# Wheeled humanoid robot for parcel rounds

**Who needs it, and why**
- A start-up that delivers parcels inside offices and apartment blocks. It wants its first robots at pilot sites soon.
- A wheeled humanoid that transforms: its two limbs work as arms and, at steps, as legs.

**Carrying**
- On top, 750 to 950 mm above the floor: a crate of 502 x 358 x 151 mm (1.1 kg) with a 4 kg parcel. The crate's floor has four round pockets, 25 mm wide and 10 mm deep, 166 mm apart across the robot and 210 mm along it. The crate must stay on when the robot tilts.
- People will sit on it: the top takes 800 N while the robot stands on its wheels.
- Each limb holds 3 kg at full reach. Together they lift a 6 kg parcel from the floor to a 1,100 mm counter.

**Moving**
- 8 km/h on level floors; 48 N m at each wheel for short spells.
- 50 mm ground clearance. Passes an 850 mm doorway.
- Gets over 150 mm steps on its limbs; an elbow gives 120 N m for short spells.
- 50 kg without load, so that two people can lift it.

**Power**
- 48 V battery, never above 60 V DC. 2.5 hours at 250 W.
- The battery comes out with hand tools.

**Safety and surroundings**
- One button stops every drive without software. It survives a 250 N push.
- The guard over each wheel takes 200 N from above.
- Indoors, dry, among people: no cable outside that can snag.

**Making**
- 30 robots a year, from a prototype workshop.
- No moulds. The printers can't take a cover as large as the torso.

---

**1. What the limbs and wheels must bear**

To serve a 1,100 mm counter from a shoulder 482 mm up, I make the straight limb 951 mm long from shoulder roll axis to sole. At that reach 3 kg ask 3 × 9.81 × 0.951 = 28 N m. The limb's own weight adds about 44 N m (estimate), so the shoulder needs 72 N m.

A 6 kg parcel held by friction (0.5) between two rubber faces needs 59 N from each side. With the feet turned inward, that is 59 × 0.821 = 48 N m at the roll joint. The controller must press twice as hard, the usual margin against slipping: 96 N m.

A person on top adds 800 N to about 570 N of robot: 685 N per wheel.

**2. Two wheels that balance, not four that stand**

Both limbs stretched forward make 144 N m. On a 64 kg robot with its parcel this moves the centre of gravity 144 / 628 = 0.23 m forward. A fixed base would need wheels further out than that, where the feet must come down at a step. A balancing base leans back instead. The price is that it falls when its power is cut.

**3. Motors inside the wheels**

A geared motor inboard would take the 99 mm between battery and axle block, where the fuses and contactor stand. A gearless motor of 135 x 44 mm fits the rim of a stock 10 inch solid tyre. At 209 rpm the 254 mm wheel runs 10 km/h; 25 N m at that speed is 547 W from a 600 W motor.

The 42CrMo4 axle is 20 mm with a 10 mm bore for the leads. At the block's face it sees 685 × 43 mm, about 46 MPa. A 10 mm steel plate presses on its 12 mm wide flat. Four M8 screws at 12 N m give about 30 kN, and 30 kN × 6 mm = 180 N m resists the motor's 48 N m.

**4. Six axes in each limb**

They are shoulder pitch, shoulder roll, arm twist, elbow, forearm pivot and wrist. Without the twist, the elbow could not both fold the forearm behind the upper arm for doorways and turn the feet toward each other to clamp a parcel. The hands are the feet: two flared plates, each with a rubber sole. A gripper would have to survive being stood on.

**5. One joint construction in three sizes**

Each module has a strain-wave reducer with its own crossed roller bearing, a frameless motor, a brake, two encoders and a driver board. Large modules everywhere would be simpler, but at the wrist the reducer and motor alone would add 0.58 kg, or 4.7 N m at the shoulder.

| Axis | Needs, N m | Rated / peak |
|---|---|---|
| Pitch, roll | 72; roll 96 to grip | 56 / 120 |
| Twist, elbow bent square | about 35 | 30 / 70 |
| Elbow | about 32; 51 to grip; 76 on a step (estimate) | 56 / 120 |
| Forearm pivot | about 18; 28 to grip | 30 / 70 |
| Wrist | about 5 | 10 / 28 |

The elbow's 56 N m at 34 rpm is 199 W from a 330 W motor, which leaves room for gear losses. The 0.6 N m brake holds 0.6 × 161 = 97 N m at a large joint, more than the 72 and 76 N m above.

**6. Forks where a joint carries a link sideways**

At roll, elbow, pivot and wrist, one cheek sits on the reducer and the other on a 25 x 37 x 7 bearing on the module's cap, so the reducer's bearing doesn't take the tilting load alone. The idler bearing is bonded after the cheek is screwed down, so no press force passes through the module. Cheeks are 8 mm 6061-T6. Upper arm and forearm are milled H-sections with cups for the roll, pivot and wrist modules; the twist module stands in a turned seat on the upper arm's end.

Sleeved pins stop the elbow and the forearm pivot 1 degree past their range. The other joints rely on the controller.

**7. A sheet-metal body under loose shells**

Two flanged 3 mm side frames in 5052-H32 stand on a bridge that closes the 4 mm base tray into a box. A turned tube between them carries both pitch modules, so the shoulders don't bend the sheet alone. A machined torso would carry the same loads with far more cutting.

The 3 mm top plate spans 140 mm between flanges. 800 N spread over 270 mm gives 800 × 140 / 4 / (270 × 3² / 6) = 69 MPa. Four studs, 24 mm wide and 9 mm high, enter the crate's pockets. They can't keep it from lifting, so a 25 mm strap over crate and parcel hooks into two ears of the plate. A hook that bears on one side of the webbing only, 13 mm off the pull, would be tipped by 100 × 13 = 1,300 N mm and slide out. So each end has a flat foot that slides into a slot from behind and bears on both sides of it; the pull keeps the foot's round boss up in a hole of the ear. Drawn to 100 N on each side, it presses with 200 N, four times the 50 N that they weigh. An ear, 60 mm wide, then sees 100 × 47 / (60 × 3² / 6) = 52 MPa, and the strip outside its slot 50 × 13.5 / (8.5 × 3² / 6) = 53 MPa.

Printed resin shells, 2.4 mm thick on the body and mostly 2 mm on the limbs, are carried by the metal and bear no frame load. Seams divide the torso to suit the printers. Bumpers and fenders are ABS, since they get knocked.

**8. Supply, cables and stop**

A 15 Ah pack with 13 cells in series holds about 700 Wh. Full, it stands at 13 × 4.2 = 54.6 V, and a 1.5 ohm braking resistor takes over above 56 V. Each limb's cable runs through tubes of 10 mm bore in the hollow joints and plugs together under the covers.

One contact of the stop button opens the main contactor. The other drops the line that enables every drive and releases every brake. The button sits on a channel between rubber buffers that stand 8 mm prouder.

**Making**
- Housings, caps, rims, hubs: turned 6061-T6. Each module's bearing seats share an axis, which suits a lathe, and all twelve modules of a robot use the same cap design.
- Links and brackets: milled from two sides, so pockets open to a face; the upper arm's end, the elbow bracket's foot and the link spacer's window take a third set-up.
- Frame: laser-cut and bent, with clinch nuts for most of the covers.
- Shells: printed, sanded, painted. Windows: 2 mm acrylic.
- Bought: reducers, motors, brakes, encoder rings, bearings, tyres, battery, computer, cameras, contactor.

**Assembly and service**
1. Build and test the joint modules and hub motors.
2. Fit axle blocks, wheels, fuses and contactor to the tray; add the bridge and power board, then the base shells, which can't pass the torso later.
3. Bolt on the torso frame with both pitch modules, then close the torso's shells.
4. Build each limb aside, plugging its cable together joint by joint and fitting its covers; then hang it between the shoulder's cheeks and close the shoulder covers.
5. Slide in the battery drawer from below.

For service the robot lies on its buffers, and four screws free the drawer. Changing a module inside a fork means breaking a bonded bearing seat, which is workshop work.

**Check against the brief**
- Load height: met, 850 mm, between 750 and 950. Crate: four studs stop it from sliding, and the strap holds crate and parcel down; steps and hard braking are to be tested.
- 800 N on top: missed, since a sitter falls with the robot when its power is cut. The plate sees 69 MPa and the axle 46 MPa; the whole frame is to be tested. The crate's studs stand 9 mm proud, so a cushion on a 12 mm plywood board, drilled for them, comes with the robot. It also covers the strap's ears; it isn't drawn.
- 3 kg at full reach: missed. The shoulder exceeds its rating but stays under its peak, so only short spells; the same holds for the twist with the elbow bent square. A hand alone can't grip either: it only supports or presses. Pitch and roll need a stronger module, rated at least a tenth above 72 N m, since 44 of them are an estimate; the twist can stay, as a straight limb doesn't load it. Whether one hand must grip is a question for the buyer.
- 6 kg, floor to 1,100 mm: reach met upright for a parcel 200 mm high. With the wrists at 1,200 mm its middle is √(821² − 718²) = 398 mm ahead of the shoulders, only 160 mm past the robot's front. Leaning back to balance draws the shoulders away from the counter; what is left of the 160 mm is to be worked out. Grip to be tested: its 96 N m exceed the roll joint's rating but stay under its peak, so it holds only for short spells; whether they outlast a lift must be calculated from the motor's heating.
- Speed: met, 10 km/h against 8. Wheel torque: met on the motor's 48 N m peak.
- Clearance: met upright, 58 mm under the belly screws against 50. A lean of about 8° brings the bumper's edge down to 50 mm, and loaded limbs stretched forward need more, so it is missed then. The controller must limit the lean when driving; how far the limbs may reach out is to be worked out.
- Doorway: met, 757 mm of the 850 with both forearms folded behind.
- Steps: to be tested. The elbow's peak is 120 N m, as asked. The robot swings between both feet and its wheels; standing on one limb would need about 190 N m at the roll joint, so it can't walk.
- Mass: missed, about 58 kg (estimate) against 50. More than 8 kg must come out, as props and stronger joints add to it; if a weight list can't find that, may three people lift it?
- Supply: 54.6 V full, but hard braking is to be tested against the 60 V limit. Both wheels can return up to 2 × 48 × 21.9 = 2,100 W before losses. A 2.2 ohm resistor would take only 60² / 2.2 = 1,640 W at the limit; the 1.5 ohm one takes 60² / 1.5 = 2,400 W, with 40 A through its switch and leads. Its 100 W rating allows an effective current of √(100 / 1.5) = 8 A, so leads of 1.5 mm² will do.
- Run time: met with a new pack, 700 / 250 = 2.8 h against 2.5; once the pack has lost more than a tenth of its capacity, it falls short and must be replaced.
- Battery removal: met, with hand tools: four M6 screws free it on its plate.
- Stop: every drive stops without software, but the robot then tips over, so a safe stop is missed. Sprung props front and rear must drop when the power goes, and before anyone sits down, to keep it upright; their reach, beyond 0.23 m, and strength are to be worked out. The model below has neither the props nor the stronger joints nor the lower mass yet, and all three hold up its release, and with it the pilot sites. The 250 N push: about 43 MPa in the channel; the bought button is to be tested.
- Wheel guard, 200 N: met by the metal arm for a load midway along it, where 200 × 41 mm on 48 x 4 mm is 64 MPa, and 200 × 67 mm at its outer edge 105 MPa, against a yield of 193 MPa. A load on one corner has still to be calculated; the ABS fender, which bridges a 100 mm opening in it, is to be tested.
- No outside cable: met, they run inside the joints and under the covers.
- 30 a year without moulds: no moulds is met, as the shells are printed. The number isn't shown: printing and milling hours are to be added up, and the largest shell, 334 mm long, compared with the printers' room.

design.py (build123d, millimetres) builds the pieces and their assembly, and ends with product, the parts list, where each made piece names the folder of its shop programs. Its other words: bodies: what moves as one, the first standing still; joins: how the copies of a body hold; joints: a tree, each at 0 in the pose drawn; couples: gears, screws, belts and cables; rolls: how it runs on the floor; cables: drawn only; order: each copy with the way it comes from, and how far; show: about six seconds of the product at work; along: threaded on before the wire is fixed; carries: the load of its use; yearly: how many are made in a year; spec: the ratings, loads, sizes and flows of such a product; drives: what moves each axis; tools: tool points with their payload; balances: it walks, flies, swims or balances. Part 1 of 4:

FILE: design.py
"""HFUN-a balancing service robot on two hub motors, with two six-axis limbs that serve as arms and as legs."""

from collections import defaultdict, namedtuple
from functools import cache
from math import asin, atan2, cos, degrees, hypot, radians, sin

from build123d import *


# ---- Axes. The robot faces -y; its left side is +x.
TOP_Z = 850
WHEEL_R, WHEEL_X, TYRE_W = 127, 300, 70
SHOULDER_Y, SHOULDER_Z = 10, 482
PITCH_X, ROLL_X = 130, 312  # output face of the shoulder pitch joint; roll axis
TWIST_Z, ELBOW_Z, ELBOW_OFFSET = 745, 868, 34
LINK_L, FOREARM_L, FOOT_L = 195, 240, 130
FOLD = 135  # the elbow, from straight; the forearm hangs plumb
ELBOW_RANGE, PIVOT_SWING = (-10, 170), 110  # from the folded elbow; to each side of the straight forearm
TWIST, LEAN = {"right": 0, "left": -75}, {"right": 0, "left": -5}

# ---- Screws: pitch, clearance hole, head diameter, counterbore
PITCH = {2.5: 0.45, 3: 0.5, 4: 0.7, 5: 0.8, 6: 1, 8: 1.25, 12: 1.75}
CLEAR = {2.5: 2.9, 3: 3.4, 4: 4.5, 5: 5.5, 6: 6.6, 8: 9}
HEAD = {2.5: 4.5, 3: 5.5, 4: 7, 5: 8.5, 6: 10, 8: 13}
COUNTERBORE = {3: 6.5, 4: 8, 5: 10, 6: 11}
WELL = {3: 7.6, 4: 8.6}  # room in a shell for a button head on its spring washer
WASHERS = {"Spring washer M3": (3.2, 7, 0.5), "Spring washer M4": (4.3, 8, 0.5), "Lock washer M3": (3.4, 7, 2.2), "Lock washer M4": (4.4, 7.6, 2.2)}  # bore, outside, height
CLINCH_HOLE, STANDOFF_HOLE = {4: 5.4, 6: 8.7}, 4.2
INSERT_D, INSERT_L = 5.6, 8  # knurled M4 inserts, bonded into the printed shells
SUNK = 2.24  # ISO 10642 head, in screw diameters
LEAD_IN = 0.5
BOND = 0.05  # glue line
SLIP, TRUE = 0.04, 0.02  # play of a pilot in its bore; of one that centres a gear or a bearing, finished to H6/g5
TIGHT, EASY = -0.01, 0.03  # reamed holes, against their dowel: it is pressed into the one and slips into the other

# ---- Joint modules: one construction in three sizes. Depths run back from the output face
Joint = namedtuple("Joint", "name gear ratio flange mount_pcd mount_screw output output_pcd output_screw cup body stator rotor gear_g motor_g rated peak")
LARGE = Joint("Large", 20, 160, 90, 82, 4, 70, 62, 4, 51, 75, 68, 40, 810, 330, 56, 120)
MEDIUM = Joint("Medium", 17, 120, 80, 74, 3, 60, 52, 4, 43, 67, 60, 36, 570, 240, 30, 70)
SMALL = Joint("Small", 14, 100, 70, 64, 3, 50, 44, 3, 36, 57, 50, 30, 410, 150, 10, 28)
JOINT_SCREWS = 8
PILOT_D, PILOT_H = 30, 2
RING_AT, GEAR_L, SEAT_AT = 9, 26, 30  # face of the fixed ring; back of the reducer; face that the link carries
LIP_H, LIP_T, MODULE_ROOM = 2.5, 1.25, 3  # the housing's lip centres the reducer; a link's cup is so much wider than the reducer
PLATE_AT = GEAR_L + 0.5  # face of the bearing plate, clear of the flexspline's diaphragm
STACK_AT, JOINT_STACK_L, END_TURNS = 33.5, 12, 3.5
REAR_BEARING_AT, BACK_AT, BACK_T, COLLAR_L, BOSS_D = 46.5, 50, 4, 4, 30
BRAKE_D, BRAKE_L, BRAKE_FLANGE_T, ABUTMENT_D = 48, 14, 2, 19.6
SHAFT_D, SHAFT_HUB_D, SHAFT_BORE, TUBE_D, TUBE_BORE = 17, 20, 14, 12, 10
BOARD_AT, BOARD_D, BOARD_HOLE, BOARD_T, POST_PCD, CAP_POST_L = 73, 51, 11, 1.6, 43, 6
SHAFT_END, RINGS_AT, OUTPUT_TRACK_R, MOTOR_TRACK_R = 69.6, 71.5, 11.25, 17.2  # the encoder rings' faces, and where their chips stand
WIRE_IN_X, WIRE_OUT_X, WIRE_PITCH = 19.5, 7.8, 6  # the chain's power cores are soldered into the board here
CAP_D, CAP_BORE, CAP_FLOOR, MODULE_L, WINDOW_AT, BUSH_D = 56.5, 53, 2.8, 84, 77, 14
WINDOW = (20, 8, 4.5)  # length, width and depth: the chain's plug passes through it
CHAIN_PLUG, PLUG_ENTRY = (26, 12, 7), 2
SHAFT_BEARING, IDLER_BEARING, WHEEL_BEARING = (17, 26, 5), (25, 37, 7), (20, 32, 7)
GRIP = 0.01  # interference of a bearing on its shaft

# ---- Limb links. X runs along a link, Z along its joint axes, with the driven cheek at +Z
FORK, CHEEK_T, BODY_W = 43, 8, 42  # half widths between the cheeks and of the link between them
CHEEK_OUT = FORK + CHEEK_T
LEDGE_Z, LEDGE_T = FORK - SEAT_AT, 12
CHANNEL_W, CHANNEL_DEPTH = 6.5, 6
NECK_L, HUB_L, HUB_H, NECK_CAP_X = ROLL_X - PITCH_X, 86, 76, 147
HUB_SCREWS = [(NECK_L - HUB_L + x, y) for x in (7, 22) for y in (-24, 24)]
HUB_DOWELS = [(NECK_L - HUB_L + 14.5, y) for y in (-11, 11)]
NECK_WALL_X, NECK_SCREWS = 67, [(-30, -32), (30, 32)]
SPACER_X, SPACER_L, SPACER_W = 108, 44, 34
SPACER_SCREWS = [(SPACER_X + x, y) for x in (-15, 15) for y in (-11, 11)]
SPACER_DOWELS, SEAT_DOWEL_R, LINK_PLUG_X = [(SPACER_X, y) for y in (-11, 11)], 24, 63
UPPER_L, UPPER_HALF, BAND_X, BAND_W, BAND_PLAY = 165, 30, 119, 26, 0.3
SEAT_SCREWS = [(y, z) for y in (-17, 17) for z in (-17, 17)]
SLEEVE_SCREWS = [(BAND_X, y) for y in (-16, 16)]
SLEEVE_HALF, SLEEVE_FRONT, SLEEVE_BACK, PLUG_AT = 53, 48, -66, (238, 16)
FORE_HALF, FORE_W, LID_SCREWS = 27, 34, [(75, 0), (175, 0)]
GRIP_X, GRIP_HALF, SOLE_T, SOLE_HALF = 98, 23, 4, 70
BRACKET_T, BRACKET_FOOT, BRACKET_HALF, SEAT_PILOT = 16, 8, 32, 36
SHOULDER_CAP_Z, ELBOW_CAP_Z, PIVOT_CAP_Z, CAP_SCREW_Z = 60, 66, 58, CHEEK_OUT + 3
# Hard stops: two sleeved pins in the short link's idler cheek meet lugs of the elbow bracket and the forearm, OVERRUN degrees past each end of their range. The sleeves are squeezed solid before any cover touches
ELBOW_STOP_R, PIVOT_STOP_R, STOP_PIN, STOP_SLEEVE, OVERRUN = 43, 35.5, (8, 16), (11, 7), 1
STOP_PINS = [(ELBOW_STOP_R, 0), (LINK_L - PIVOT_STOP_R, 0)]
HOOD_EARS = [(52 * cos(radians(a)), 52 * sin(radians(a))) for a in (45, 135, -45, 180)]
BIG_RING, SMALL_RING, RING_T = (70, 49), (57, 36), 2

# ---- Shells, as the corners (x, y, z) of their left halves
WALL, LIMB_WALL, EDGE, SEAM = 2.4, 2, 4, 0.3
SIDE_X, BAND_SIDE_X, CHEST_Y, FACE_Y, BACK_Y, NAPE_Y = 184, 178, -221, -192, 190, 100
DECK_Z, SKIRT_Z, WAIST_Z, CHIN_Z, CHEEK_Z, CROWN_Z = 256, 320, 338, 586, 708, 772
TRUNK = (*[(x, y, z) for x, y in ((146, -166), (SIDE_X, -136), (SIDE_X, 148), (160, 166)) for z in (WAIST_Z, 627)],
         (110, -152, DECK_Z), (148, -122, DECK_Z), (148, 128, DECK_Z), (124, 146, DECK_Z))
CHEST = ((90, -182, 262), (112, -164, 262), (112, -120, 262), (80, CHEST_Y, 312),
         *[(x, y, z) for x, y in ((98, CHEST_Y), (146, -180), (146, -120)) for z in (352, 610)])
YOKE = ((100, -219, 582), (100, -219, CHEEK_Z), (143, -179, 562), (178, -198, 630), (178, -198, CHEEK_Z), (197, -166, 621), (197, -166, 694), (187, -172, CHEEK_Z),
        (182, -138, 592), (182, 146, 592), (197, 140, 621), (197, 140, 694), (187, 140, CHEEK_Z), (150, 186, 621), (150, 186, CHEEK_Z), (140, 170, 580))
SKULL = tuple((x, y, z) for x, y in ((166, FACE_Y), (BAND_SIDE_X, -180), (BAND_SIDE_X, 130)) for z in (628, 800))
HEAD_TOP = (*[(x, y, z) for x, y in ((163, -228), (183, -202), (183, 150), (146, BACK_Y)) for z in (660, 802)],
            (138, -213, TOP_Z), (152, -195, TOP_Z), (152, 146, TOP_Z), (126, 172, TOP_Z))
BEZEL = (*[(x, y, z) for x, z in ((164, 796), (164, 652), (110, 604)) for y in (-170, -213)], (154, -223, 796), (154, -223, 657), (105, -223, 614))
BACK = ((100, 160, 262), (118, 120, 262), (96, BACK_Y, 330), *[(x, y, z) for x, y in ((110, BACK_Y), (148, 170), (148, 120)) for z in (352, 610)])
DECK = tuple((x, s * y, z) for s in (-1, 1) for x, y, z in ((143, 153, DECK_Z), (160, 135, DECK_Z), (146, 167, 214), (196, 139, 172), (249, 94, 172), (249, 86, 208)))
BEAM = tuple((x, s * y, z) for s in (-1, 1) for x, y, z in ((200, 143, 178), (256, 115, 192), (256, 92, 204), (200, 143, 112), (256, 115, 128), (190, 99, 76), (256, 96, 76)))
BUMPER = ((131, -147, 152), (131, -70, 152), (156, -147, 122), (158, -147, 109), (156, -70, 122), (166, -98, 62.6), (166, -60, 62.6))
FENDER = tuple((x, s * y, z) for s in (-1, 1) for x, y, z in ((257, 100, 286), (257, 148, 214), (257, 134, 192), (326, 100, 286), (326, 148, 214), (326, 134, 192), (341, 86, 266), (341, 120, 212), (341, 114, 192)))
FACE_RECESS = ((111, CHIN_Z), (173, 650), (173, 800))
FACE_FRAME = ((108, CHIN_Z - 6), (166, 638), (166, CROWN_Z - 1), (100, CROWN_Z - 1), (100, 810))
FACE_OPENING = ((94, 638), (133, 664), (133, 767))
SCREEN = ((108, 655), (114, 661), (114, 749))
CHEST_SEAM = ((200, 250), (200, 520), (111, CHIN_Z), (111, 600))
CHEST_PANEL = ((33, 314), (33, 368), (42, 380), (42, 436), (50, 447), (80, 447), (95, 466), (95, 498), (80, 518))
PANEL_RISE = 3
EYE_X, EYE_Z, EYE_W, EYE_H = 67, 702, 62, 35
EYE_LEAD = (EYE_X - 12, EYE_Z)
SLOT_Z, SLOT_W, SLOT_H, CAMERA_Z, CAMERA_W, CAMERA_H = 539, 116, 30, 413, 46, 38
VENT_X, VENT_Z, VENT_PITCH, VENTS, BADGE_Z = 119, 494, 21, 5, 376
RECESS_R, RECESS_INNER_R, RECESS_STEP_X, RECESS_FLOOR_X, FINS = 122, 87, 156, 128, 72
POD_Z, POD_R, POD_X = 738, 85, 226
STRIP_L, STRIP_W, TAIL_L, TAIL_W = 160, 19, 60, 12
LAMP_W, LAMP_H, LAMP_RISE, INSERT_W, INSERT_H = 50, 46, 12, 236, 21
BAR_LENS, BAR_LENSES, DIMPLE_D, DIMPLE_DEPTH = (32, 6), [(-18, -2), (18, -2)], 5, 0.8
CRATE, CRATE_FLOOR, CARTON = (358, 502, 151), 12, (328, 440, 259)

# ---- Frame, all
TRAY_Z, TRAY_T, TRAY_X, TRAY_Y, TRAY_TOP = 65, 4, 252, 90, 138
FLOOR_Z = TRAY_Z + TRAY_T
FRAME_T, FRAME_X, FRAME_FRONT, FRAME_BACK, FLANGE_W, FLANGE_X = 3, PITCH_X - SEAT_AT, -184, 150, 30, 83
BRIDGE_Z, BRIDGE_X, PANEL_T, LOAD_T, LOAD_X, LOAD_FRONT = 252, 124, 2, 3, 135, -190
BLOCK_X, BLOCK_L, BLOCK_HALF, CLAMP_HALF, AXLE_D, AXLE_FLAT = 257, 50, 81, 33, 20, 8
# Screw wells of the side shells (y, z), and screws of the front and rear shells (x, z)
PANEL_WELLS = [(SHOULDER_Y + y, SHOULDER_Z + z) for y in (-47, 47) for z in (-47, 47)]
WAIST_WELLS = [(-45, 290), (45, 290)]
POD_WELLS = [(SHOULDER_Y + 42 * cos(radians(a)), POD_Z + 42 * sin(radians(a))) for a in (90, 210, 330)]
CROWN_WELLS = [(-140, 760), (-100, 760)]
CHEEK_SCREWS = [(-135, 665), (-70, 642), (80, 642)]
CHEST_SCREWS = [(x, z) for x in (-FLANGE_X, FLANGE_X) for z in (365, 560)]
BEZEL_SCREWS = [(x, z) for x in (-FLANGE_X, FLANGE_X) for z in (624, 800)]
DRIVER_WAY = 9.5  # holes at the back, through which a long driver reaches these two
BACK_WELLS = [(x, z) for x in (-FLANGE_X, FLANGE_X) for z in (385, 582)]
NAPE_WELLS = [(FLANGE_X, 650), (FLANGE_X, 780)]
DECK_SCREWS, SILL_SCREWS, BUMPER_SCREWS = [(114, -55), (114, 55)], [(199, -74), (199, 74)], [(x, -73) for x in (-150, -75, 75, 150)]
FENDER_SCREW_Y, FENDER_SCREW_Z, FENDER_LIP_X, FENDER_ARM_Z, FENDER_ARM_T = 68, 267, 326, 281, 4
STOP_AT, SWITCH_AT, FAN_Z, COMPUTER_Z = (0, 690), (0, 535), 430, 680
STOP_DEPTH, STOP_HEAD_D, PILLAR_L, BUFFER_D, BUFFER_L = 28, 36, 32, 25, 30
UPPER_BUFFERS, LOWER_BUFFERS = ([(x, z) for x in (-FLANGE_X, FLANGE_X)] for z in (STOP_AT[1], 410))
BRACE_Y, BRACE_Z, BRACE_SCREWS = 78, (266, 344), [(65, 277), (65, 333)]
CLAMP_SCREWS = [(BLOCK_X - x, y) for x in (14, 38) for y in (-21, 21)]
BLOCK_SCREWS = [(BLOCK_X - x, y) for x in (14, 43) for y in (-75, 75)]
FENDER_ARM_SCREWS = [(s * y, z) for s in (-1, 1) for y, z in ((36, 124), (68, 92))]
BRIDGE_SCREWS = [(x, TRAY_TOP - 12) for x in (-100, 0, 100)]
WAIST_SCREWS = [(82, y) for y in (-60, -20, 20, 60)]
STUD_SCREWS, STUD_D, STUD_H = [(FLANGE_X, y) for y in (-105, 105)], 24, 9
LOAD_SCREWS = [*STUD_SCREWS, (FLANGE_X, 0)]
LASH_X, LASH_W, LASH_T = CRATE[0] / 2 + 1.5, 25, 2  # the strap over the crate
LASH_FOOT, LASH_BOSS = 14, (10, 0.5, 10.5)  # width of the foot at its end; the boss on it: diameter, height and the hole for it
LOAD_EARS = (384, 60, -12)  # the load plate's ears for it: width over both, length, and their middle in y
PANEL_SCREWS = [(x, z) for x in (-FLANGE_X, FLANGE_X) for z in (440, 745)]
BATTERY, STRAP_W, STRAP_T, STRAP_SCREWS = (216, 122, 72), 116, 2, [(x, y) for x in (-122, 122) for y in (-42, 42)]
HATCH, BELLY, BELLY_SCREWS = (264, 126), (302, 131), [(x, y) for x in (-142, 142) for y in (-48, 48)]
DRIVER_BOARD, POWER_BOARD, STANDOFF_L = (160, 100), (120, 110), 10
CONTACTOR_STUD, FUSE_STUD = (11, 65), (15, 29)  # half their spacing, and their height
POWER_PLUGS = {"right arm": (-44, -41), "bus": (-8, -44), "return": (-24, -44), "wheels": (19, -46), "left arm": (44, -41), "dump": (-10, -8), "pack": (-48, 26), "charger": (48, 26),
               "computer": (-38, 47), "stop": (-20, 47), "switch": (0, 47), "fan": (20, 47), "coil": (38, 47), "right lights": (-52, 0), "left lights": (52, 0),
               "right arm signals": (-49, -18), "wheel signals": (24, -9), "left arm signals": (49, -18)}
DRIVER_PLUGS = {"supply": (0, -40), "signals": (17, -40), "left motor": (70, 0), "right motor": (-70, 0), "left Hall": (62, -30), "right Hall": (-62, -30), "left lamps": (58, 43), "right lamps": (-58, 43)}
CONTACTOR_AT, FUSE_AT, LOGIC_FUSE_AT, EARS = (174, -42), (-174, -42), (-174, 42), [(0, -32), (0, 32)]
DUMP, DUMP_Z, DUMP_SCREWS = (150, 38, 15), 93, [(-65, 0), (65, 0)]
CABLE_SLOT, CABLE_SLOT_Y = (100, 14), 65
DEPTH_SCREWS, CAMERA_SCREWS, EYE_SCREWS = [(-22.5, 0), (22.5, 0)], [(-14, -14), (14, 14)], [(-22, -12), (-22, 12)]
COMPUTER_SCREWS, FAN_SCREWS = ([(x, y) for x in (-a, a) for y in (-a, a)] for a in (43, 35.75))

# ---- Hub motors. Z points outward from the middle of the tyre
RIM_D, RIM_BORE, RIM_PLAY, RIM_FLANGE_D, RIM_HALF, RIM_PCD = 165, 149, 0.1, 180, 30, 157  # the bead seat of a 6.5 inch rim
MAGNET_BORE, STACK_Z, STACK_L, HUB_TURNS, HUB_SEAT_D, HUB_FLAT, HUB_CAP_Z = 136, -21, 44, 4.5, 24, 10.5, 38.5
HUB_CAP_D, WHEEL_RING_Z, RIM_WELL = 112, 34.5, (157, -14, 14)  # the well: diameter, from, to
HUB_SLOT, AXLE_SLOT = (84, 4, 1.5), (20, 8, -16)  # length, width, and depth or place

BASE_UP = (Align.CENTER, Align.CENTER, Align.MIN)
HANGING = (Align.CENTER, Align.CENTER, Align.MAX)


# ---------------------------------------------------------------- shared features
def front(y):
    """Sketch plane seen from the front: (x, z), looking along +y; it extrudes forward."""
    return Plane.XZ.offset(-y)


def side(x):
    """Sketch plane seen from the left: (y, z); it extrudes outward."""
    return Plane.YZ.offset(x)


def level(z):
    return Plane.XY.offset(z)


def both(half):
    """The whole of an outline whose half at positive x is given."""
    return [*half, *[(-x, y) for x, y in reversed(half)]]


def along(half):
    """The whole of an outline whose half at positive y is given."""
    return [*half, *[(x, -y) for x, y in reversed(half)]]


def circle_of(pcd, count=JOINT_SCREWS, start=22.5, at=(0, 0)):
    turns = [radians(start + k * 360 / count) for k in range(count)]
    return [(at[0] + pcd / 2 * cos(a), at[1] + pcd / 2 * sin(a)) for a in turns]


def arc_band(r, width, start, end):
    """A slot with round ends, curved about the origin between two angles."""
    with BuildSketch() as band:
        with BuildLine(mode=Mode.PRIVATE) as middle:
            CenterArc((0, 0), r, start, end - start)
        SlotArc(middle.wire(), width)
    return band.sketch


def outline(corners, grow=0, radius=0):
    with BuildSketch() as sketch:
        Polygon(*corners, align=None)
        if grow:
            offset(amount=grow, kind=Kind.INTERSECTION)
        if radius:
            fillet(sketch.vertices(), radius)
    return sketch.sketch


def prism(plane, shape, depth, mode=Mode.ADD):
    """Extrudes a sketch from a plane into the piece that is being built."""
    extrude(plane * shape, amount=depth, dir=plane.z_dir, mode=mode)


def rounded(w, h, radius, at=(0, 0), turn=0):
    with BuildSketch() as sketch:
        with Locations(at):
            SlotOverall(w, h, rotation=turn) if radius >= h / 2 else RectangleRounded(w, h, radius, rotation=turn)
    return sketch.sketch


def posts(plane, spots, d, length, mode=Mode.ADD):
    """Round bosses, or holes, from a plane: along its normal, or against it if the length is negative."""
    with Locations(plane), Locations(*spots):
        Cylinder(d / 2, abs(length), align=BASE_UP if length > 0 else HANGING, mode=mode)


def holes(plane, spots, d, depth):
    """Holes into the face that lies in this plane."""
    posts(plane, spots, d, -depth, Mode.SUBTRACT)


def tapped(plane, spots, d, depth):
    """Blind tapped holes, drilled three pitches deeper."""
    holes(plane, spots, d, depth)
    holes(plane, spots, round(d - PITCH[d], 1), depth + 3 * PITCH[d])


def relieved(plane, spots, d, depth):
    """The first threads are drilled away, so that a screw through a thin piece has length to stretch and keeps its preload."""
    holes(plane, spots, CLEAR[d], depth)


def reamed(plane, spots, d, fit, depth):
    """Holes for dowels."""
    holes(plane, spots, d + fit, depth)


def counterbored(plane, spots, d, depth):
    holes(plane, spots, CLEAR[d], depth)
    holes(plane, spots, COUNTERBORE[d], d)


def countersunk(plane, spots, d, depth):
    holes(plane, spots, CLEAR[d], depth)
    with Locations(plane), Locations(*spots):
        Cone(CLEAR[d] / 2, SUNK * d / 2, (SUNK * d - CLEAR[d]) / 2, align=HANGING, mode=Mode.SUBTRACT)


def bore(plane, spots, d, depth):
    """A seat with a lead-in chamfer."""
    holes(plane, spots, d, depth)
    with Locations(plane), Locations(*spots):
        Cone(d / 2, d / 2 + LEAD_IN, LEAD_IN, align=HANGING, mode=Mode.SUBTRACT)


def turned(profile, plane=Plane.XY, mode=Mode.ADD):
    """Revolves a half section (radius, height) about the plane's normal."""
    section = Plane(plane.origin, x_dir=plane.x_dir, z_dir=-plane.y_dir)
    revolve(section * outline(profile), Axis(plane.origin, plane.z_dir), mode=mode)


def ring(outside, inside, z0, z1, plane=Plane.XY, mode=Mode.ADD):
    turned([(inside / 2, z0), (outside / 2, z0), (outside / 2, z1), (inside / 2, z1)], plane, mode)


def box(x, y, z, mode=Mode.ADD):
    """A block between pairs of coordinates."""
    with Locations((sum(x) / 2, sum(y) / 2, sum(z) / 2)):
        Box(abs(x[1] - x[0]), abs(y[1] - y[0]), abs(z[1] - z[0]), mode=mode)


@cache
def faceted(corners, inset=0, edge=EDGE, mirrored=True):
    """The faceted body through these corners, with rounded edges; with an inset, the room inside its wall."""
    with BuildPart() as body:
        ConvexPolyhedron([(s * x, y, z) for x, y, z in corners for s in ((-1, 1) if mirrored else (1,))])
        for plane in [Plane(face).offset(-(inset if inset > 0 else edge)) for face in body.faces()]:
            split(bisect_by=plane, keep=Keep.BOTTOM)
        if inset <= 0:
            offset(amount=edge - inset, kind=Kind.ARC)
    return body.part


def facet(a, b, c, shift=(0, 0)):
    """The plane of a facet: its x runs from a to b, it rises toward c, and its origin lies shift from the middle of a and b."""
    a, b, c = Vector(a), Vector(b), Vector(c)
    plane = Plane((a + b) / 2, x_dir=b - a, z_dir=(b - a).cross(c - a))
    return plane.shift_origin(plane.from_local_coords(shift))


def wells(plane, spots, length, skin=None):
    """Tubular screw wells that stand on the frame in this plane; skin: the body that they end in."""
    with BuildPart(mode=Mode.PRIVATE) as tubes:
        posts(plane, spots, 13, length)
        if skin:
            add(skin, mode=Mode.INTERSECT)
    add(tubes.part)
    posts(plane, spots, CLEAR[4], 3, Mode.SUBTRACT)
    posts(plane.offset(3), spots, WELL[4], length + 5, Mode.SUBTRACT)


def insert_seats(plane, spots):
    posts(plane, spots, INSERT_D + 2 * BOND, INSERT_L + 0.3, Mode.SUBTRACT)
    posts(plane, spots, CLEAR[4], INSERT_L + 3, Mode.SUBTRACT)


def bosses(plane, spots, length, skin):
    """Bosses for threaded inserts, from this plane out to the shell."""
    with BuildPart(mode=Mode.PRIVATE) as pins:
        posts(plane, spots, 10, length)
        add(skin, mode=Mode.INTERSECT)
    add(pins.part)
    insert_seats(plane, spots)


def other_hand(part, about=Plane.YZ):
    with BuildPart() as piece:
        mirror(part, about=about)
    return piece.part


STRIP_PLANE = facet((146, -166, 482), (SIDE_X, -136, 482), (146, -166, 600), (-5, 0))
FRONT_TAIL_PLANE = facet((128, -159, 297), (166, -129, 297), (165, -151, WAIST_Z))
REAR_TAIL_PLANE = facet((166, 100, 297), (166, 144, 297), (SIDE_X, 122, WAIST_Z))
LAMP_PLANE = facet((200, -143, 153), (256, -115, 153), (200, -143, 178))
INSERT_PLANE = facet((-100, -160, 235), (100, -160, 235), (0, -153, DECK_Z))
MARKER_PLANE = facet((183, -50, 243.6), (183, 50, 243.6), (160, 0, DECK_Z))
BROW_PLANE = facet((-100, -220.5, 826), (100, -220.5, 826), (0, -213, TOP_Z))
SOCKET_PLANE = facet((-50, -201.5, 287), (50, -201.5, 287), (0, CHEST_Y, 312))
SHOULDER_PLANE = Plane((0, SHOULDER_Y, SHOULDER_Z), x_dir=(0, 1, 0), z_dir=(1, 0, 0))
POD_PLANE = Plane((0, SHOULDER_Y, POD_Z), x_dir=(0, 1, 0), z_dir=(1, 0, 0))
SENSOR_Y = FRAME_FRONT - PANEL_T
REAR_PLANE = Plane((0, FRAME_BACK + PANEL_T, 0), x_dir=(1, 0, 0), z_dir=(0, 1, 0))  # sketches on it are (x, -z)
INSIDE_PLANE = REAR_PLANE.offset(FRAME_FRONT + FRAME_T - FRAME_BACK - PANEL_T)


def behind(spots):
    return [(x, -z) for x, z in spots]


# ---------------------------------------------------------------- torso and head shells
@cache
def front_body(inset=0):
    """Chest and cheeks, with the recess for the face, the notch over the left shoulder and the notch round the left pod."""
    with BuildPart() as body:
        add(faceted(CHEST, inset))
        add(faceted(YOKE, inset))
        prism(front(-170), outline(both(FACE_RECESS), inset), 80, Mode.SUBTRACT)
        prism(side(160), outline([(-110, 580), (-42, 619), (220, 619), (220, 560), (-110, 560)], inset), 60, Mode.SUBTRACT)
        posts(POD_PLANE.offset(160), [(0, 0)], 2 * (POD_R + 2 + inset), 60, Mode.SUBTRACT)
        prism(side(160), outline([(-96, 714), (-60, 676), (0, 676), (0, 714)], inset), 60, Mode.SUBTRACT)
    return body.part


@cache
def front_shell():
    with BuildPart() as shell:
        add(front_body())
        add(front_body(WALL), mode=Mode.SUBTRACT)
        add(faceted(TRUNK, -SEAM), mode=Mode.SUBTRACT)
        prism(front(200), outline(both(FACE_FRAME), SEAM), 200 - FACE_Y + SEAM, Mode.SUBTRACT)
        box((-173, 173), (FACE_Y - SEAM, 200), (650, 720), Mode.SUBTRACT)
        box((-BAND_SIDE_X - SEAM, BAND_SIDE_X + SEAM), (-187, 200), (650, 720), Mode.SUBTRACT)
        add(faceted(SKULL, -SEAM), mode=Mode.SUBTRACT)
    return shell.part


def window_seat(plane, shape, opening, depth=2):
    """A rebate for a window or lens that is bonded flush into a shell."""
    prism(plane.offset(-1), offset(shape, 3, mode=Mode.PRIVATE), -depth - 1)
    prism(plane.offset(3), offset(shape, 0.2, mode=Mode.PRIVATE), -depth - 3, Mode.SUBTRACT)
    prism(plane, opening, -depth - 6, Mode.SUBTRACT)


def slot_shape(grow=0):
    return rounded(SLOT_W + 2 * grow, SLOT_H + 2 * grow, SLOT_H, (0, SLOT_Z))


def camera_shape(grow=0):
    return rounded(CAMERA_W + 2 * grow, CAMERA_H + 2 * grow, 6 + grow, (0, CAMERA_Z))


def make_chest_shell():
    """The seams to the cheeks keep it within the printer's room"""
    with BuildPart() as chest:
        add(front_shell())
        prism(front(-140), outline(both(CHEST_SEAM)), 100, Mode.INTERSECT)
        prism(front(CHEST_Y + 1), outline(both(CHEST_PANEL), 2, 3), -3)
        prism(front(CHEST_Y + 2), outline(both(CHEST_PANEL), 0.8, 4), 4, Mode.SUBTRACT)
        prism(front(CHEST_Y + 8), camera_shape(-3), 10, Mode.SUBTRACT)
        prism(front(CHEST_Y + 8), rounded(150, 44, 8, (0, 483)), 10, Mode.SUBTRACT)
        window_seat(front(CHEST_Y), slot_shape(), slot_shape(-3))
        holes(front(CHEST_Y), [(0, CHIN_Z - 9)], 3, 4)
        for s in (-1, 1):
            for k in range(VENTS):
                prism(front(-185), rounded(27, 5, 5, (s * VENT_X, VENT_Z - k * VENT_PITCH), s * 38), 40, Mode.SUBTRACT)
            flank = facet((s * 98, CHEST_Y, BADGE_Z), (s * 146, -180, BADGE_Z), (s * 98, CHEST_Y, BADGE_Z + s), (-4, 0))
            shield = [(x, s * y) for x, y in both([(8, -22), (17, -13), (17, 17), (13, 21)])]
            prism(flank.offset(-1), outline(shield, 0, 2) - outline(shield, -2, 1), 2, Mode.SUBTRACT)
            for k in range(-2, 2):
                prism(flank.offset(1), rounded(24, 2.5, 2.5, (0, s * (7 * k + 5)), s * 25), -5, Mode.SUBTRACT)
        prism(SOCKET_PLANE.offset(-1), rounded(68, 32, 3, (0, -12)), -11)
        prism(SOCKET_PLANE.offset(1), rounded(60, 24, 2, (0, -12)), -11, Mode.SUBTRACT)
        holes(SOCKET_PLANE, [(0, -12)], 9, 14)
        bosses(front(SENSOR_Y), CHEST_SCREWS, 40, faceted(CHEST, 1))
    return chest.part


def make_chest_panel():
    face = CHEST_Y - PANEL_RISE
    with BuildPart() as panel:
        prism(front(CHEST_Y + 2 - BOND), outline(both(CHEST_PANEL), 0, 4), 2 - BOND + PANEL_RISE)
        chamfer(panel.faces().sort_by(Axis.Y)[0].edges(), PANEL_RISE - 0.5)
        prism(front(face), camera_shape(10), PANEL_RISE)
        chamfer(panel.faces().sort_by(Axis.Y)[0].edges(), PANEL_RISE - 0.5)
        prism(front(face), camera_shape(0.2), 5, Mode.SUBTRACT)
        prism(front(CHEST_Y + 3), camera_shape(-3), 10, Mode.SUBTRACT)
        with BuildSketch(front(face + 1)):
            for s in (-1, 1):
                for at, length, turn in (((79, 503), 20, -53), ((85, 482), 30, 90), ((79, 461), 20, 52), ((61, 454), 24, 0), ((65, 511), 14, 0), ((27, 451), 14, -45)):
                    add(rounded(length, 2, 2, (s * at[0], at[1]), s * turn))
            add(rounded(44, 2, 2, (0, 456)))
        extrude(amount=2, mode=Mode.SUBTRACT)
    return panel.part


def make_socket_brow():
    """The plate above the charging contacts; it is fixed"""
    with BuildPart() as brow:
        prism(level(BOND), rounded(62, 22, 2, (0, 14)), 2.5)
        box((-28, 28), (13.4, 14.6), (1.8, 3), Mode.SUBTRACT)
    return brow.part


@cache
def make_left_cheek():
    with BuildPart() as cheek:
        add(front_shell())
        box((105, 210), (-230, NAPE_Y - SEAM), (540, 720), Mode.INTERSECT)
        prism(front(-140), outline(both(CHEST_SEAM), SEAM), 100, Mode.SUBTRACT)
        bosses(side(BAND_SIDE_X), CHEEK_SCREWS, 30, faceted(YOKE, 1))
    return cheek.part


def make_right_cheek():
    return other_hand(make_left_cheek())


def recess_profile(wall=0):
    return [(0, RECESS_FLOOR_X - wall), (RECESS_INNER_R + wall, RECESS_FLOOR_X - wall), (RECESS_INNER_R + wall, RECESS_STEP_X - wall / 2),
            (RECESS_R + wall, SIDE_X - 6 - wall / 2), (RECESS_R + wall, SIDE_X + (-1 if wall else 1)), (0, SIDE_X + (-1 if wall else 1))]


@cache
def trunk_shell():
    with BuildPart() as shell:
        add(faceted(TRUNK))
        add(faceted(TRUNK, WALL), mode=Mode.SUBTRACT)
    return shell.part


@cache
def make_left_side_panel():
    with BuildPart() as panel:
        add(trunk_shell())
        box((134, 200), (-170, 170), (WAIST_Z + SEAM, 622), Mode.INTERSECT)
        turned(recess_profile(WALL), SHOULDER_PLANE)
        turned(recess_profile(), SHOULDER_PLANE, Mode.SUBTRACT)
        posts(SHOULDER_PLANE, [(0, 0)], LARGE.flange + 3, PITCH_X, Mode.SUBTRACT)
        wells(side(FRAME_X), PANEL_WELLS, RECESS_FLOOR_X - FRAME_X - 1)
        prism(STRIP_PLANE.offset(1), rounded(STRIP_L + 0.4, STRIP_W + 0.4, STRIP_W, turn=90), -5, Mode.SUBTRACT)
    return panel.part


def make_right_side_panel():
    return other_hand(make_left_side_panel())


@cache
def make_left_waist_panel():
    with BuildPart() as panel:
        add(trunk_shell())
        box((FRAME_X + 2, 200), (-170, 170), (DECK_Z, WAIST_Z), Mode.INTERSECT)
        box((FRAME_X, 136), (-112, 112), (DECK_Z, DECK_Z + 6), Mode.SUBTRACT)
        wells(side(FRAME_X), WAIST_WELLS, 80, faceted(TRUNK, 1))
        for plane in (FRONT_TAIL_PLANE, REAR_TAIL_PLANE):
            prism(plane.offset(1), rounded(TAIL_L + 0.4, TAIL_W + 0.4, 3, turn=tail_turn(plane)), -5, Mode.SUBTRACT)
    return panel.part


def make_right_waist_panel():
    return other_hand(make_left_waist_panel())


def tail_turn(plane):
    """A red strip runs parallel to the edges of its facet."""
    edge = plane.to_local_coords(plane.origin + Vector(36, -14 if plane.origin.Y < 0 else 20, WAIST_Z - DECK_Z))
    return degrees(atan2(edge.Y, edge.X))


def make_finned_ring():
    run, rise = RECESS_R - RECESS_INNER_R, SIDE_X - 6 - RECESS_STEP_X
    on_cone = lambda t, lift: (RECESS_INNER_R + t * run, RECESS_STEP_X + t * rise + BOND + lift)
    with BuildPart() as fins:
        for t0, t1 in ((0.05, 0.12), (0.86, 0.93)):
            turned([on_cone(t0, 0), on_cone(t1, 0), on_cone(t1, 1.6), on_cone(t0, 1.6)])
        fin = extrude(Plane.XZ * outline([on_cone(0.06, 0.3), on_cone(0.92, 0.3), on_cone(0.92, 4), on_cone(0.06, 4)]), amount=1.4, both=True, mode=Mode.PRIVATE)
        with PolarLocations(0, FINS):
            add(fin)
    return fins.part


def light_guide(length, width, radius):
    """A lens that is bonded in from behind, with a groove for its LED strip."""
    with BuildPart() as guide:
        prism(level(-WALL - BOND), rounded(length + 5, width + 5, radius + 2.5), -1.6)
        prism(level(-WALL - BOND), rounded(length, width, radius), WALL + 1.5)
        chamfer(guide.faces().sort_by(Axis.Z)[-1].edges(), 1)
        prism(level(-1.5), rounded(length - 10, 8.6, 1), -4, Mode.SUBTRACT)
    return guide.part


def make_cyan_light_guide():
    return light_guide(STRIP_L, STRIP_W, STRIP_W / 2)


def make_red_light_guide():
    return light_guide(TAIL_L, TAIL_W, 3)


def pod_profile(wall=0):
    return [(0, BAND_SIDE_X - WALL - wall), (POD_R - wall, BAND_SIDE_X - WALL - wall), (POD_R - wall, 200 - wall / 2), (70 - wall, 215 - wall / 2), (62 - wall, 216 - wall), (59 - wall, POD_X - wall), (0, POD_X - wall)]


@cache
def make_left_head_band():
    """The black band beside the face, with the speaker pod."""
    with BuildPart() as band:
        add(faceted(SKULL))
        add(faceted(SKULL, WALL), mode=Mode.SUBTRACT)
        box((166 + SEAM, 200), (-200, NAPE_Y - SEAM), (633, CROWN_Z - SEAM), Mode.INTERSECT)
        turned(pod_profile(), POD_PLANE)
        turned(pod_profile(WALL), POD_PLANE, Mode.SUBTRACT)
        posts(POD_PLANE.offset(POD_X - 1), [(0, 0)], 113, -4)
        holes(POD_PLANE.offset(POD_X), [(0, 0)], 108.4, 3)
        holes(POD_PLANE.offset(POD_X), [(0, 0)], 44, 6)
        wells(side(FRAME_X), POD_WELLS, POD_X - 4 - FRAME_X)
        holes(side(BAND_SIDE_X), CHEEK_SCREWS, CLEAR[4], 4)
    return band.part


def make_right_head_band():
    return other_hand(make_left_head_band())


def make_pod_grille():
    with BuildPart() as grille:
        turned([(0, 0), (54, 0), (54, 2), (51, 4), (0, 4)])
        ring(SMALL_RING[0] + 0.4, SMALL_RING[1] - 0.4, 2.5, 5, mode=Mode.SUBTRACT)
        ring(100, 95, 3, 5, mode=Mode.SUBTRACT)
        holes(level(4), [(0, 0), *circle_of(13, 6, 0), *circle_of(26, 12, 0)], 3.5, 4)
    return grille.part


@cache
def head_shell():
    with BuildPart() as shell:
        add(faceted(HEAD_TOP))
        add(faceted(HEAD_TOP, WALL), mode=Mode.SUBTRACT)
        box((-LOAD_X - SEAM, LOAD_X + SEAM), (LOAD_FRONT - SEAM, FRAME_BACK + SEAM), (TOP_Z - 10, TOP_Z + 1), Mode.SUBTRACT)
    return shell.part


@cache
def make_left_crown():
    with BuildPart() as crown:
        add(head_shell())
        box((LOAD_X, 200), (-230, NAPE_Y - SEAM), (CROWN_Z, TOP_Z + 1), Mode.INTERSECT)
        box((0, 166 + SEAM), (-230, LOAD_FRONT), (CROWN_Z, TOP_Z + 1), Mode.SUBTRACT)
        box((166 + SEAM, 181.5), (-200, NAPE_Y - SEAM), (CROWN_Z, CROWN_Z + WALL))
        box((LOAD_X - 10, LOAD_X + 6), (LOAD_FRONT + 5, NAPE_Y - 5), (TOP_Z - LOAD_T - WALL, TOP_Z - LOAD_T))
        box((LOAD_X + SEAM, LOAD_X + 6), (LOAD_FRONT + 5, NAPE_Y - 5), (TOP_Z - LOAD_T, TOP_Z - 1))
        box((170, 172.5), (-152, -88), (750, CROWN_Z + 1))
        box((LOAD_X, 160), [LOAD_EARS[2] + s * (LOAD_EARS[1] / 2 + SEAM) for s in (-1, 1)], (TOP_Z - LOAD_T - SEAM, TOP_Z + 1), Mode.SUBTRACT)
        posts(POD_PLANE.offset(150), [(0, 0)], 2 * POD_R + 2, 50, Mode.SUBTRACT)
        wells(side(FRAME_X), CROWN_WELLS, 171 - FRAME_X)
    return crown.part


def make_right_crown():
    return other_hand(make_left_crown())


def make_face_bezel():
    undercut = [(-236, 803), (-223, 781), (-223, 760), (-236, 760)]
    with BuildPart() as brow:
        add(faceted(HEAD_TOP))
        box((-166, 166), (-230, LOAD_FRONT - SEAM), (CROWN_Z, TOP_Z + 1), Mode.INTERSECT)
        prism(side(-140), outline(undercut), 280, Mode.SUBTRACT)
    with BuildPart() as brow_room:
        add(faceted(HEAD_TOP, WALL))
        box((-170, 170), (-230, -180), (CROWN_Z + WALL, TOP_Z), Mode.INTERSECT)
        prism(side(-140 - WALL), outline(undercut, WALL), 280 + 2 * WALL, Mode.SUBTRACT)
    with BuildPart() as bezel:
        add(faceted(BEZEL, 0, 3))
        box((-170, 170), (FACE_Y - SEAM, -160), (590, 800), Mode.SUBTRACT)
        add(brow.part)
        add(faceted(BEZEL, WALL), mode=Mode.SUBTRACT)
        add(brow_room.part, mode=Mode.SUBTRACT)
        box((-166, 166), (FACE_Y - SEAM, -180), (CROWN_Z, CROWN_Z + 5), Mode.SUBTRACT)
        prism(front(-200), outline(both(FACE_OPENING), 0, 7), 30, Mode.SUBTRACT)
        window_seat(BROW_PLANE, rounded(54, 13, 4), rounded(48, 8, 2))
        bosses(front(FACE_Y), BEZEL_SCREWS[::2], 40, faceted(BEZEL, 1))
        bosses(front(FACE_Y), BEZEL_SCREWS[1::2], 40, faceted(HEAD_TOP, 1))
    return bezel.part


def make_face_frame():
    """The black plate that shows round the bezel, with the funnel that holds the face window."""
    with BuildPart() as frame:
        prism(front(FACE_Y), outline(both(FACE_FRAME)), -WALL)
        prism(front(FACE_Y), outline(both(FACE_OPENING), -SEAM, 6.7), 29)
        prism(front(SENSOR_Y), outline(both(FACE_OPENING), -SEAM - WALL, 4), 17, Mode.SUBTRACT)
        loft([front(-208) * outline(both(SCREEN), 0.2, 3), front(-221) * outline(both(FACE_OPENING), -2, 5)], mode=Mode.SUBTRACT)
        prism(front(-206), outline(both(SCREEN), 0.2, 3), 2, Mode.SUBTRACT)
        prism(front(-200), outline(both(SCREEN), -5, 3), 10, Mode.SUBTRACT)
        posts(front(SENSOR_Y), BEZEL_SCREWS, 12, SENSOR_Y - FACE_Y)
        holes(front(FACE_Y), BEZEL_SCREWS, CLEAR[4], 8)
    return frame.part


def make_face_window():
    with BuildPart() as window:
        prism(Plane.XY, outline(both([(x, z - EYE_Z) for x, z in SCREEN]), 0, 3), 2)
        for s in (-1, 1):
            prism(Plane.XY, rounded(EYE_W + 0.4, EYE_H + 0.4, 7, (s * EYE_X, 0)), 2, Mode.SUBTRACT)
    return window.part


def make_eye_diffuser():
    """Translucent: the display behind it shines through."""
    with BuildPart() as eye:
        prism(level(-BOND), rounded(EYE_W + 6, EYE_H + 6, 9), -1.5)
        prism(level(-BOND), rounded(EYE_W, EYE_H, 7), 2.4)
    return eye.part


def pane(shape):
    with BuildPart() as window:
        prism(Plane.XY, shape, 2)
    return window.part


def make_depth_window():
    return pane(rounded(SLOT_W, SLOT_H, SLOT_H))


def make_camera_window():
    return pane(rounded(CAMERA_W, CAMERA_H, 6))


def make_brow_window():
    return pane(rounded(54, 13, 4))


@cache
def make_left_nape():
    """Half of the back of the head and shoulders"""
    with BuildPart() as nape:
        add(faceted(YOKE))
        add(faceted(HEAD_TOP))
        add(faceted(YOKE, WALL), mode=Mode.SUBTRACT)
        add(faceted(HEAD_TOP, WALL), mode=Mode.SUBTRACT)
        box((SEAM / 2, 200), (NAPE_Y, 200), (611, TOP_Z + 1), Mode.INTERSECT)
        box((0, SIDE_X + SEAM), (NAPE_Y, 166 + SEAM), (600, 623), Mode.SUBTRACT)
        box((160, 200), (NAPE_Y, 200), (600, 619), Mode.SUBTRACT)
        box((0, LOAD_X + SEAM), (NAPE_Y, FRAME_BACK + SEAM), (TOP_Z - 10, TOP_Z + 1), Mode.SUBTRACT)
        wells(REAR_PLANE, behind(NAPE_WELLS[:1]), 40, faceted(YOKE, 1))
        wells(REAR_PLANE, behind(NAPE_WELLS[1:]), 40, faceted(HEAD_TOP, 1))
        posts(front(BACK_Y), [STOP_AT], STOP_HEAD_D + 2, 4, Mode.SUBTRACT)
        posts(front(BACK_Y), UPPER_BUFFERS, BUFFER_D + 2, 4, Mode.SUBTRACT)
    return nape.part


def make_right_nape():
    return other_hand(make_left_nape())


@cache
def back_wall():
    with BuildPart() as back:
        add(faceted(BACK))
        add(faceted(BACK, WALL), mode=Mode.SUBTRACT)
        add(faceted(TRUNK, -SEAM), mode=Mode.SUBTRACT)
        box((-150, 150), (100, 140), (250, 620), Mode.SUBTRACT)
        box((-150, 150), (100, 166 + SEAM), (WAIST_Z, 620), Mode.SUBTRACT)
    return back.part


def make_back_skirt():
    """The lower edge of the back, with the air inlet; a lap joins it to the back shell"""
    with BuildPart() as lap:
        add(faceted(BACK, WALL + BOND))
        add(faceted(BACK, WALL + 2), mode=Mode.SUBTRACT)
        box((-80, 80), (170, 200), (SKIRT_Z - 6, SKIRT_Z + 12), Mode.INTERSECT)
    with BuildPart() as root:
        add(faceted(BACK, 1))
        add(faceted(BACK, WALL + 2), mode=Mode.SUBTRACT)
        box((-80, 80), (170, 200), (SKIRT_Z - 8, SKIRT_Z - 1), Mode.INTERSECT)
    with BuildPart() as skirt:
        add(back_wall())
        box((-150, 150), (100, 200), (250, SKIRT_Z - BOND), Mode.INTERSECT)
        add(root.part)
        add(lap.part)
        for k in range(-5, 6):
            prism(front(BACK_Y), rounded(26, 5, 5, (14 * k, SKIRT_Z - 24), 90), 30, Mode.SUBTRACT)
    return skirt.part


def make_back_shell():
    """With the fan's outlet and the main switch"""
    with BuildPart() as back:
        add(back_wall())
        box((-150, 150), (100, 200), (250, SKIRT_Z), Mode.SUBTRACT)
        wells(REAR_PLANE, behind(BACK_WELLS), 40, faceted(BACK, 1))
        for k in range(-4, 5):
            prism(front(BACK_Y), rounded(110, 5, 5, (0, FAN_Z + 10 * k)), 4, Mode.SUBTRACT)
        posts(front(BACK_Y), LOWER_BUFFERS, BUFFER_D + 2, 4, Mode.SUBTRACT)
        posts(front(BACK_Y), [SWITCH_AT], 19.5, 4, Mode.SUBTRACT)
    return back.part


# ---------------------------------------------------------------- base shells
def make_base_shell():
    """One half of the white base; the other is the same piece, turned round. The centre seam keeps it within the printer's room"""
    with BuildPart() as shell:
        add(faceted(DECK))
        add(faceted(BEAM))
        add(faceted(DECK, WALL), mode=Mode.SUBTRACT)
        add(faceted(BEAM, WALL), mode=Mode.SUBTRACT)
        box((SEAM / 2, 260), (-170, 170), (70, 260), Mode.INTERSECT)
        box((0, FRAME_X + 4), (-110, 110), (240, 260), Mode.SUBTRACT)
        box((0, TRAY_X + 1), (-TRAY_Y - 1, TRAY_Y + 1), (70, 85), Mode.SUBTRACT)
        box((240, 260), (-BLOCK_HALF - 1, BLOCK_HALF + 1), (70, 152), Mode.SUBTRACT)
        prism(front(170), outline(both([(167, 60), (156.6, 122.5), (131.5, 152.5)])), 340, Mode.SUBTRACT)
        for turn in (0, 1):
            lamp, insert = (LAMP_PLANE, INSERT_PLANE) if not turn else (mirrored_plane(LAMP_PLANE), mirrored_plane(INSERT_PLANE))
            window_seat(lamp, lamp_shape(0, -1 if turn else 1), lamp_shape(-3, -1 if turn else 1))
            prism(insert.offset(1), outline(insert_outline(), 0.2), -5, Mode.SUBTRACT)
        prism(MARKER_PLANE.offset(1), outline(both([(88, -7), (80, 7)]), 0, 2), -2, Mode.SUBTRACT)
        posts(level(BRIDGE_Z), DECK_SCREWS, 12, 2.5)
        holes(level(DECK_Z), DECK_SCREWS, CLEAR[4], 5)
        posts(level(FLOOR_Z), SILL_SCREWS, 10, 120)
        bosses(level(FLOOR_Z), SILL_SCREWS, DECK_Z - FLOOR_Z, faceted(DECK, 1))
    return shell.part


def mirrored_plane(plane, flip=(1, -1, 1)):
    """The same facet at the back, or on the right."""
    over = lambda v: Vector(*(a * b for a, b in zip(v, flip)))
    return Plane(over(plane.origin), x_dir=-over(plane.x_dir), z_dir=over(plane.z_dir))


def insert_outline():
    return both([(INSERT_W / 2 - 6, -INSERT_H / 2), (INSERT_W / 2, 0), (INSERT_W / 2 - 4, INSERT_H / 2)])


def make_deck_insert():
    """A black grille that joins the two halves of the base; the lenses stand in its pockets."""
    with BuildPart() as insert:
        prism(level(-WALL - BOND), outline(insert_outline(), 3), -1.6)
        prism(level(-WALL - BOND), outline(insert_outline()), WALL + 0.5)
        for s in (-1, 1):
            prism(level(-1), rounded(62.4, 15.4, 1, (s * 73, 0)), 3, Mode.SUBTRACT)
        for at in BAR_LENSES:
            prism(level(-1), rounded(BAR_LENS[0] + 0.4, BAR_LENS[1] + 0.4, 1, at), 3, Mode.SUBTRACT)
    return insert.part


def make_bar_lens():
    return pane(rounded(*BAR_LENS, 1))


def make_striped_lens():
    with BuildPart() as lens:
        prism(Plane.XY, rounded(62, 15, 1), 2.5)
        for k in range(-3, 4):
            box((k * 8 - 0.8, k * 8 + 0.8), (-8, 8), (1.2, 3), Mode.SUBTRACT)
    return lens.part


def lamp_shape(grow=0, sense=1):
    """It rises toward the wheel."""
    return outline([(x * LAMP_W / 2, (y * LAMP_H + sense * x * LAMP_RISE) / 2) for x, y in ((-1, -1), (1, -1), (1, 1), (-1, 1))], grow, 4 + grow)


def make_lamp_lens():
    return pane(lamp_shape())


def make_bumper():
    with BuildPart() as bumper:
        add(faceted(BUMPER, 0, 3))
        add(faceted(BUMPER, WALL), mode=Mode.SUBTRACT)
        box((-170, 170), (-TRAY_Y - 1, 0), (TRAY_Z, 160), Mode.SUBTRACT)
        box((-170, 170), (-66, 0), (60, 70), Mode.SUBTRACT)
        box((-170, 170), (-136, 0), (116, 160), Mode.SUBTRACT)
        for x in (-140, -50, 50, 140):
            prism(side(x - 1), outline([(-TRAY_Y - 1, 64), (-97, 64), (-145, 110), (-TRAY_Y - 1, 110)]), 2)
        holes(level(TRAY_Z), BUMPER_SCREWS, CLEAR[4], 3)
    return bumper.part

def make_fender():
    spots = [(s * FENDER_SCREW_Y, FENDER_SCREW_Z) for s in (-1, 1)]
    with BuildPart() as fender:
        add(faceted(FENDER, 0, 3, False))
        add(faceted(FENDER, WALL, 3, False), mode=Mode.SUBTRACT)
        box((250, 350), (-160, 160), (180, 198), Mode.SUBTRACT)
        prism(side(300), outline(both([(98, 190), (58, 244)])), 50, Mode.SUBTRACT)
        box((250, 262), (-79, 79), (190, FENDER_ARM_Z + 0.5), Mode.SUBTRACT)
        for x in (275, 305):
            box((x, x + 2), (-70, 70), (FENDER_ARM_Z, 285))
        wells(side(FENDER_LIP_X), spots, 20, faceted(FENDER, 1, 3, False))
    return fender.part


# ---------------------------------------------------------------- limb covers
def dog_bone(r0, half, length, r1, end=None, blend=0):
    """Two round ends joined by a bar."""
    with BuildSketch() as bone:
        Circle(r0)
        with Locations((length, 0)):
            Circle(r1)
        Rectangle(end or length, 2 * half, align=(Align.MIN, Align.CENTER))
        if blend:
            fillet([v for v in bone.vertices() if abs(abs(v.Y) - half) < 0.01 and v.X < length], blend)
    return bone.sketch


ROLL_CAP_SCREWS = circle_of(sum(BIG_RING) / 2, 2, 90)
NECK_CAP_SCREWS = circle_of(sum(BIG_RING) / 2, at=(NECK_CAP_X, 0))[3:5]
PIVOT_CAP_SCREWS = circle_of(sum(SMALL_RING) / 2, 2, 90, (LINK_L, 0))


def joint_cap(x, r, base, top, flat, trim, screws):
    """A hollow, chamfered cap over a joint, with a groove for the trim ring that hides its screws."""
    at, groove = Plane((x, 0, 0)), top - RING_T + 0.5
    turned([(0, CHEEK_OUT), (r - 0.5, CHEEK_OUT), (r - 0.5, base), (flat, top), (0, top)], at)
    turned([(0, CHEEK_OUT - 1), (r - 3, CHEEK_OUT - 1), (r - 3, base - 1.5), (flat - 2, groove - 1.6), (trim[1] / 2 - 2, groove - 1.6), (trim[1] / 2 - 2, top - 1.8), (0, top - 1.8)], at, Mode.SUBTRACT)
    posts(level(CHEEK_OUT), screws, 10.5, groove - CHEEK_OUT - 0.5)
    ring(trim[0] + 0.4, trim[1] - 0.4, groove, top + 1, at, Mode.SUBTRACT)
    holes(level(groove), screws, CLEAR[3], top - CHEEK_OUT)
    holes(level(groove), screws, WELL[3], groove - CAP_SCREW_Z)


NECK_END = NECK_L - 2
HUB_END = Plane((NECK_L - HUB_L, 0, 0), x_dir=(0, 0, 1), z_dir=(-1, 0, 0))


def make_shoulder_cover():
    """It lies on the front or rear cheek, with the caps over the roll joint and the hub."""
    lid = CHEEK_OUT + LIMB_WALL
    with BuildPart() as cover:
        prism(level(FORK + 0.5), dog_bone(56, 47, NECK_CAP_X, 55, NECK_END), lid - FORK - 0.5)
        prism(level(FORK), dog_bone(56 - LIMB_WALL, 47 - LIMB_WALL, NECK_CAP_X, 55 - LIMB_WALL, NECK_END), CHEEK_T, Mode.SUBTRACT)
        joint_cap(0, 56, lid + 1, SHOULDER_CAP_Z, 41, BIG_RING, ROLL_CAP_SCREWS)
        joint_cap(NECK_CAP_X, 55, lid + 1, SHOULDER_CAP_Z, 41, BIG_RING, NECK_CAP_SCREWS)
        box((58, NECK_CAP_X - 57), (-0.6, 0.6), (lid - DIMPLE_DEPTH, lid), Mode.SUBTRACT)
        box((NECK_END + 3, NECK_END + 40), (-60, 60), (0, 70), Mode.SUBTRACT)
    return cover.part


def make_neck_sleeve():
    """The top and underside of the neck; it slides over the hub into the shoulder's recess."""
    wall, half = NECK_WALL_X + LIMB_WALL, FORK - 0.2
    with BuildPart() as neck:
        prism(level(-half), dog_bone(56, 47, NECK_CAP_X, 55, NECK_END), 2 * half)
        box((NECK_WALL_X, NECK_END), (-60, 60), (-FORK, FORK), Mode.INTERSECT)
        prism(level(-half), dog_bone(50, 47 - LIMB_WALL, NECK_CAP_X, 55 - LIMB_WALL, NECK_END + 5), 2 * half, Mode.SUBTRACT)
        box((NECK_WALL_X, wall), (-46, 46), (-half, half))
        wells(HUB_END, NECK_SCREWS, NECK_L - HUB_L - NECK_WALL_X - 1)
        for face in (front(-47), front(47).reverse()):
            holes(face, along([(108, 21)]), DIMPLE_D, DIMPLE_DEPTH)
    return neck.part


def make_link_cover():
    """Either half of the short link, with the elbow and pivot caps."""
    lid = CHEEK_OUT + LIMB_WALL
    with BuildPart() as cover:
        prism(level(SEAM / 2), dog_bone(62, 24, LINK_L, 45), lid)
        posts(level(0), [(0, 0)], 146, FORK + 0.5, Mode.SUBTRACT)
        posts(level(0), [(LINK_L, 0)], 96, FORK + 0.5, Mode.SUBTRACT)
        prism(level(0), dog_bone(62 - LIMB_WALL, 24 - LIMB_WALL, LINK_L, 45 - LIMB_WALL), CHEEK_OUT, Mode.SUBTRACT)
        joint_cap(0, 62, 57, ELBOW_CAP_Z, 47, BIG_RING, ROLL_CAP_SCREWS)
        joint_cap(LINK_L, 45, lid + 1, PIVOT_CAP_Z, 35, SMALL_RING, PIVOT_CAP_SCREWS)
        posts(level(PIVOT_CAP_Z - 1), [(LINK_L, 0)], 24, -4)
        bore(level(PIVOT_CAP_Z), [(LINK_L, 0)], 19, 3)
    return cover.part


def trim_ring(size):
    outside, inside = size[0] / 2, size[1] / 2
    with BuildPart() as trim:
        turned([(inside, 0), (outside, 0), (outside, RING_T - 0.5), (outside - 0.5, RING_T), (inside + 0.5, RING_T), (inside, RING_T - 0.5)])
    return trim.part


def make_large_trim_ring():
    return trim_ring(BIG_RING)


def make_small_trim_ring():
    return trim_ring(SMALL_RING)


def sleeve_section(grow=0):
    return outline(both([(32, SLEEVE_BACK), (SLEEVE_HALF, SLEEVE_BACK + 14), (SLEEVE_HALF, 14), (34, SLEEVE_FRONT)]), grow, 3 + grow)
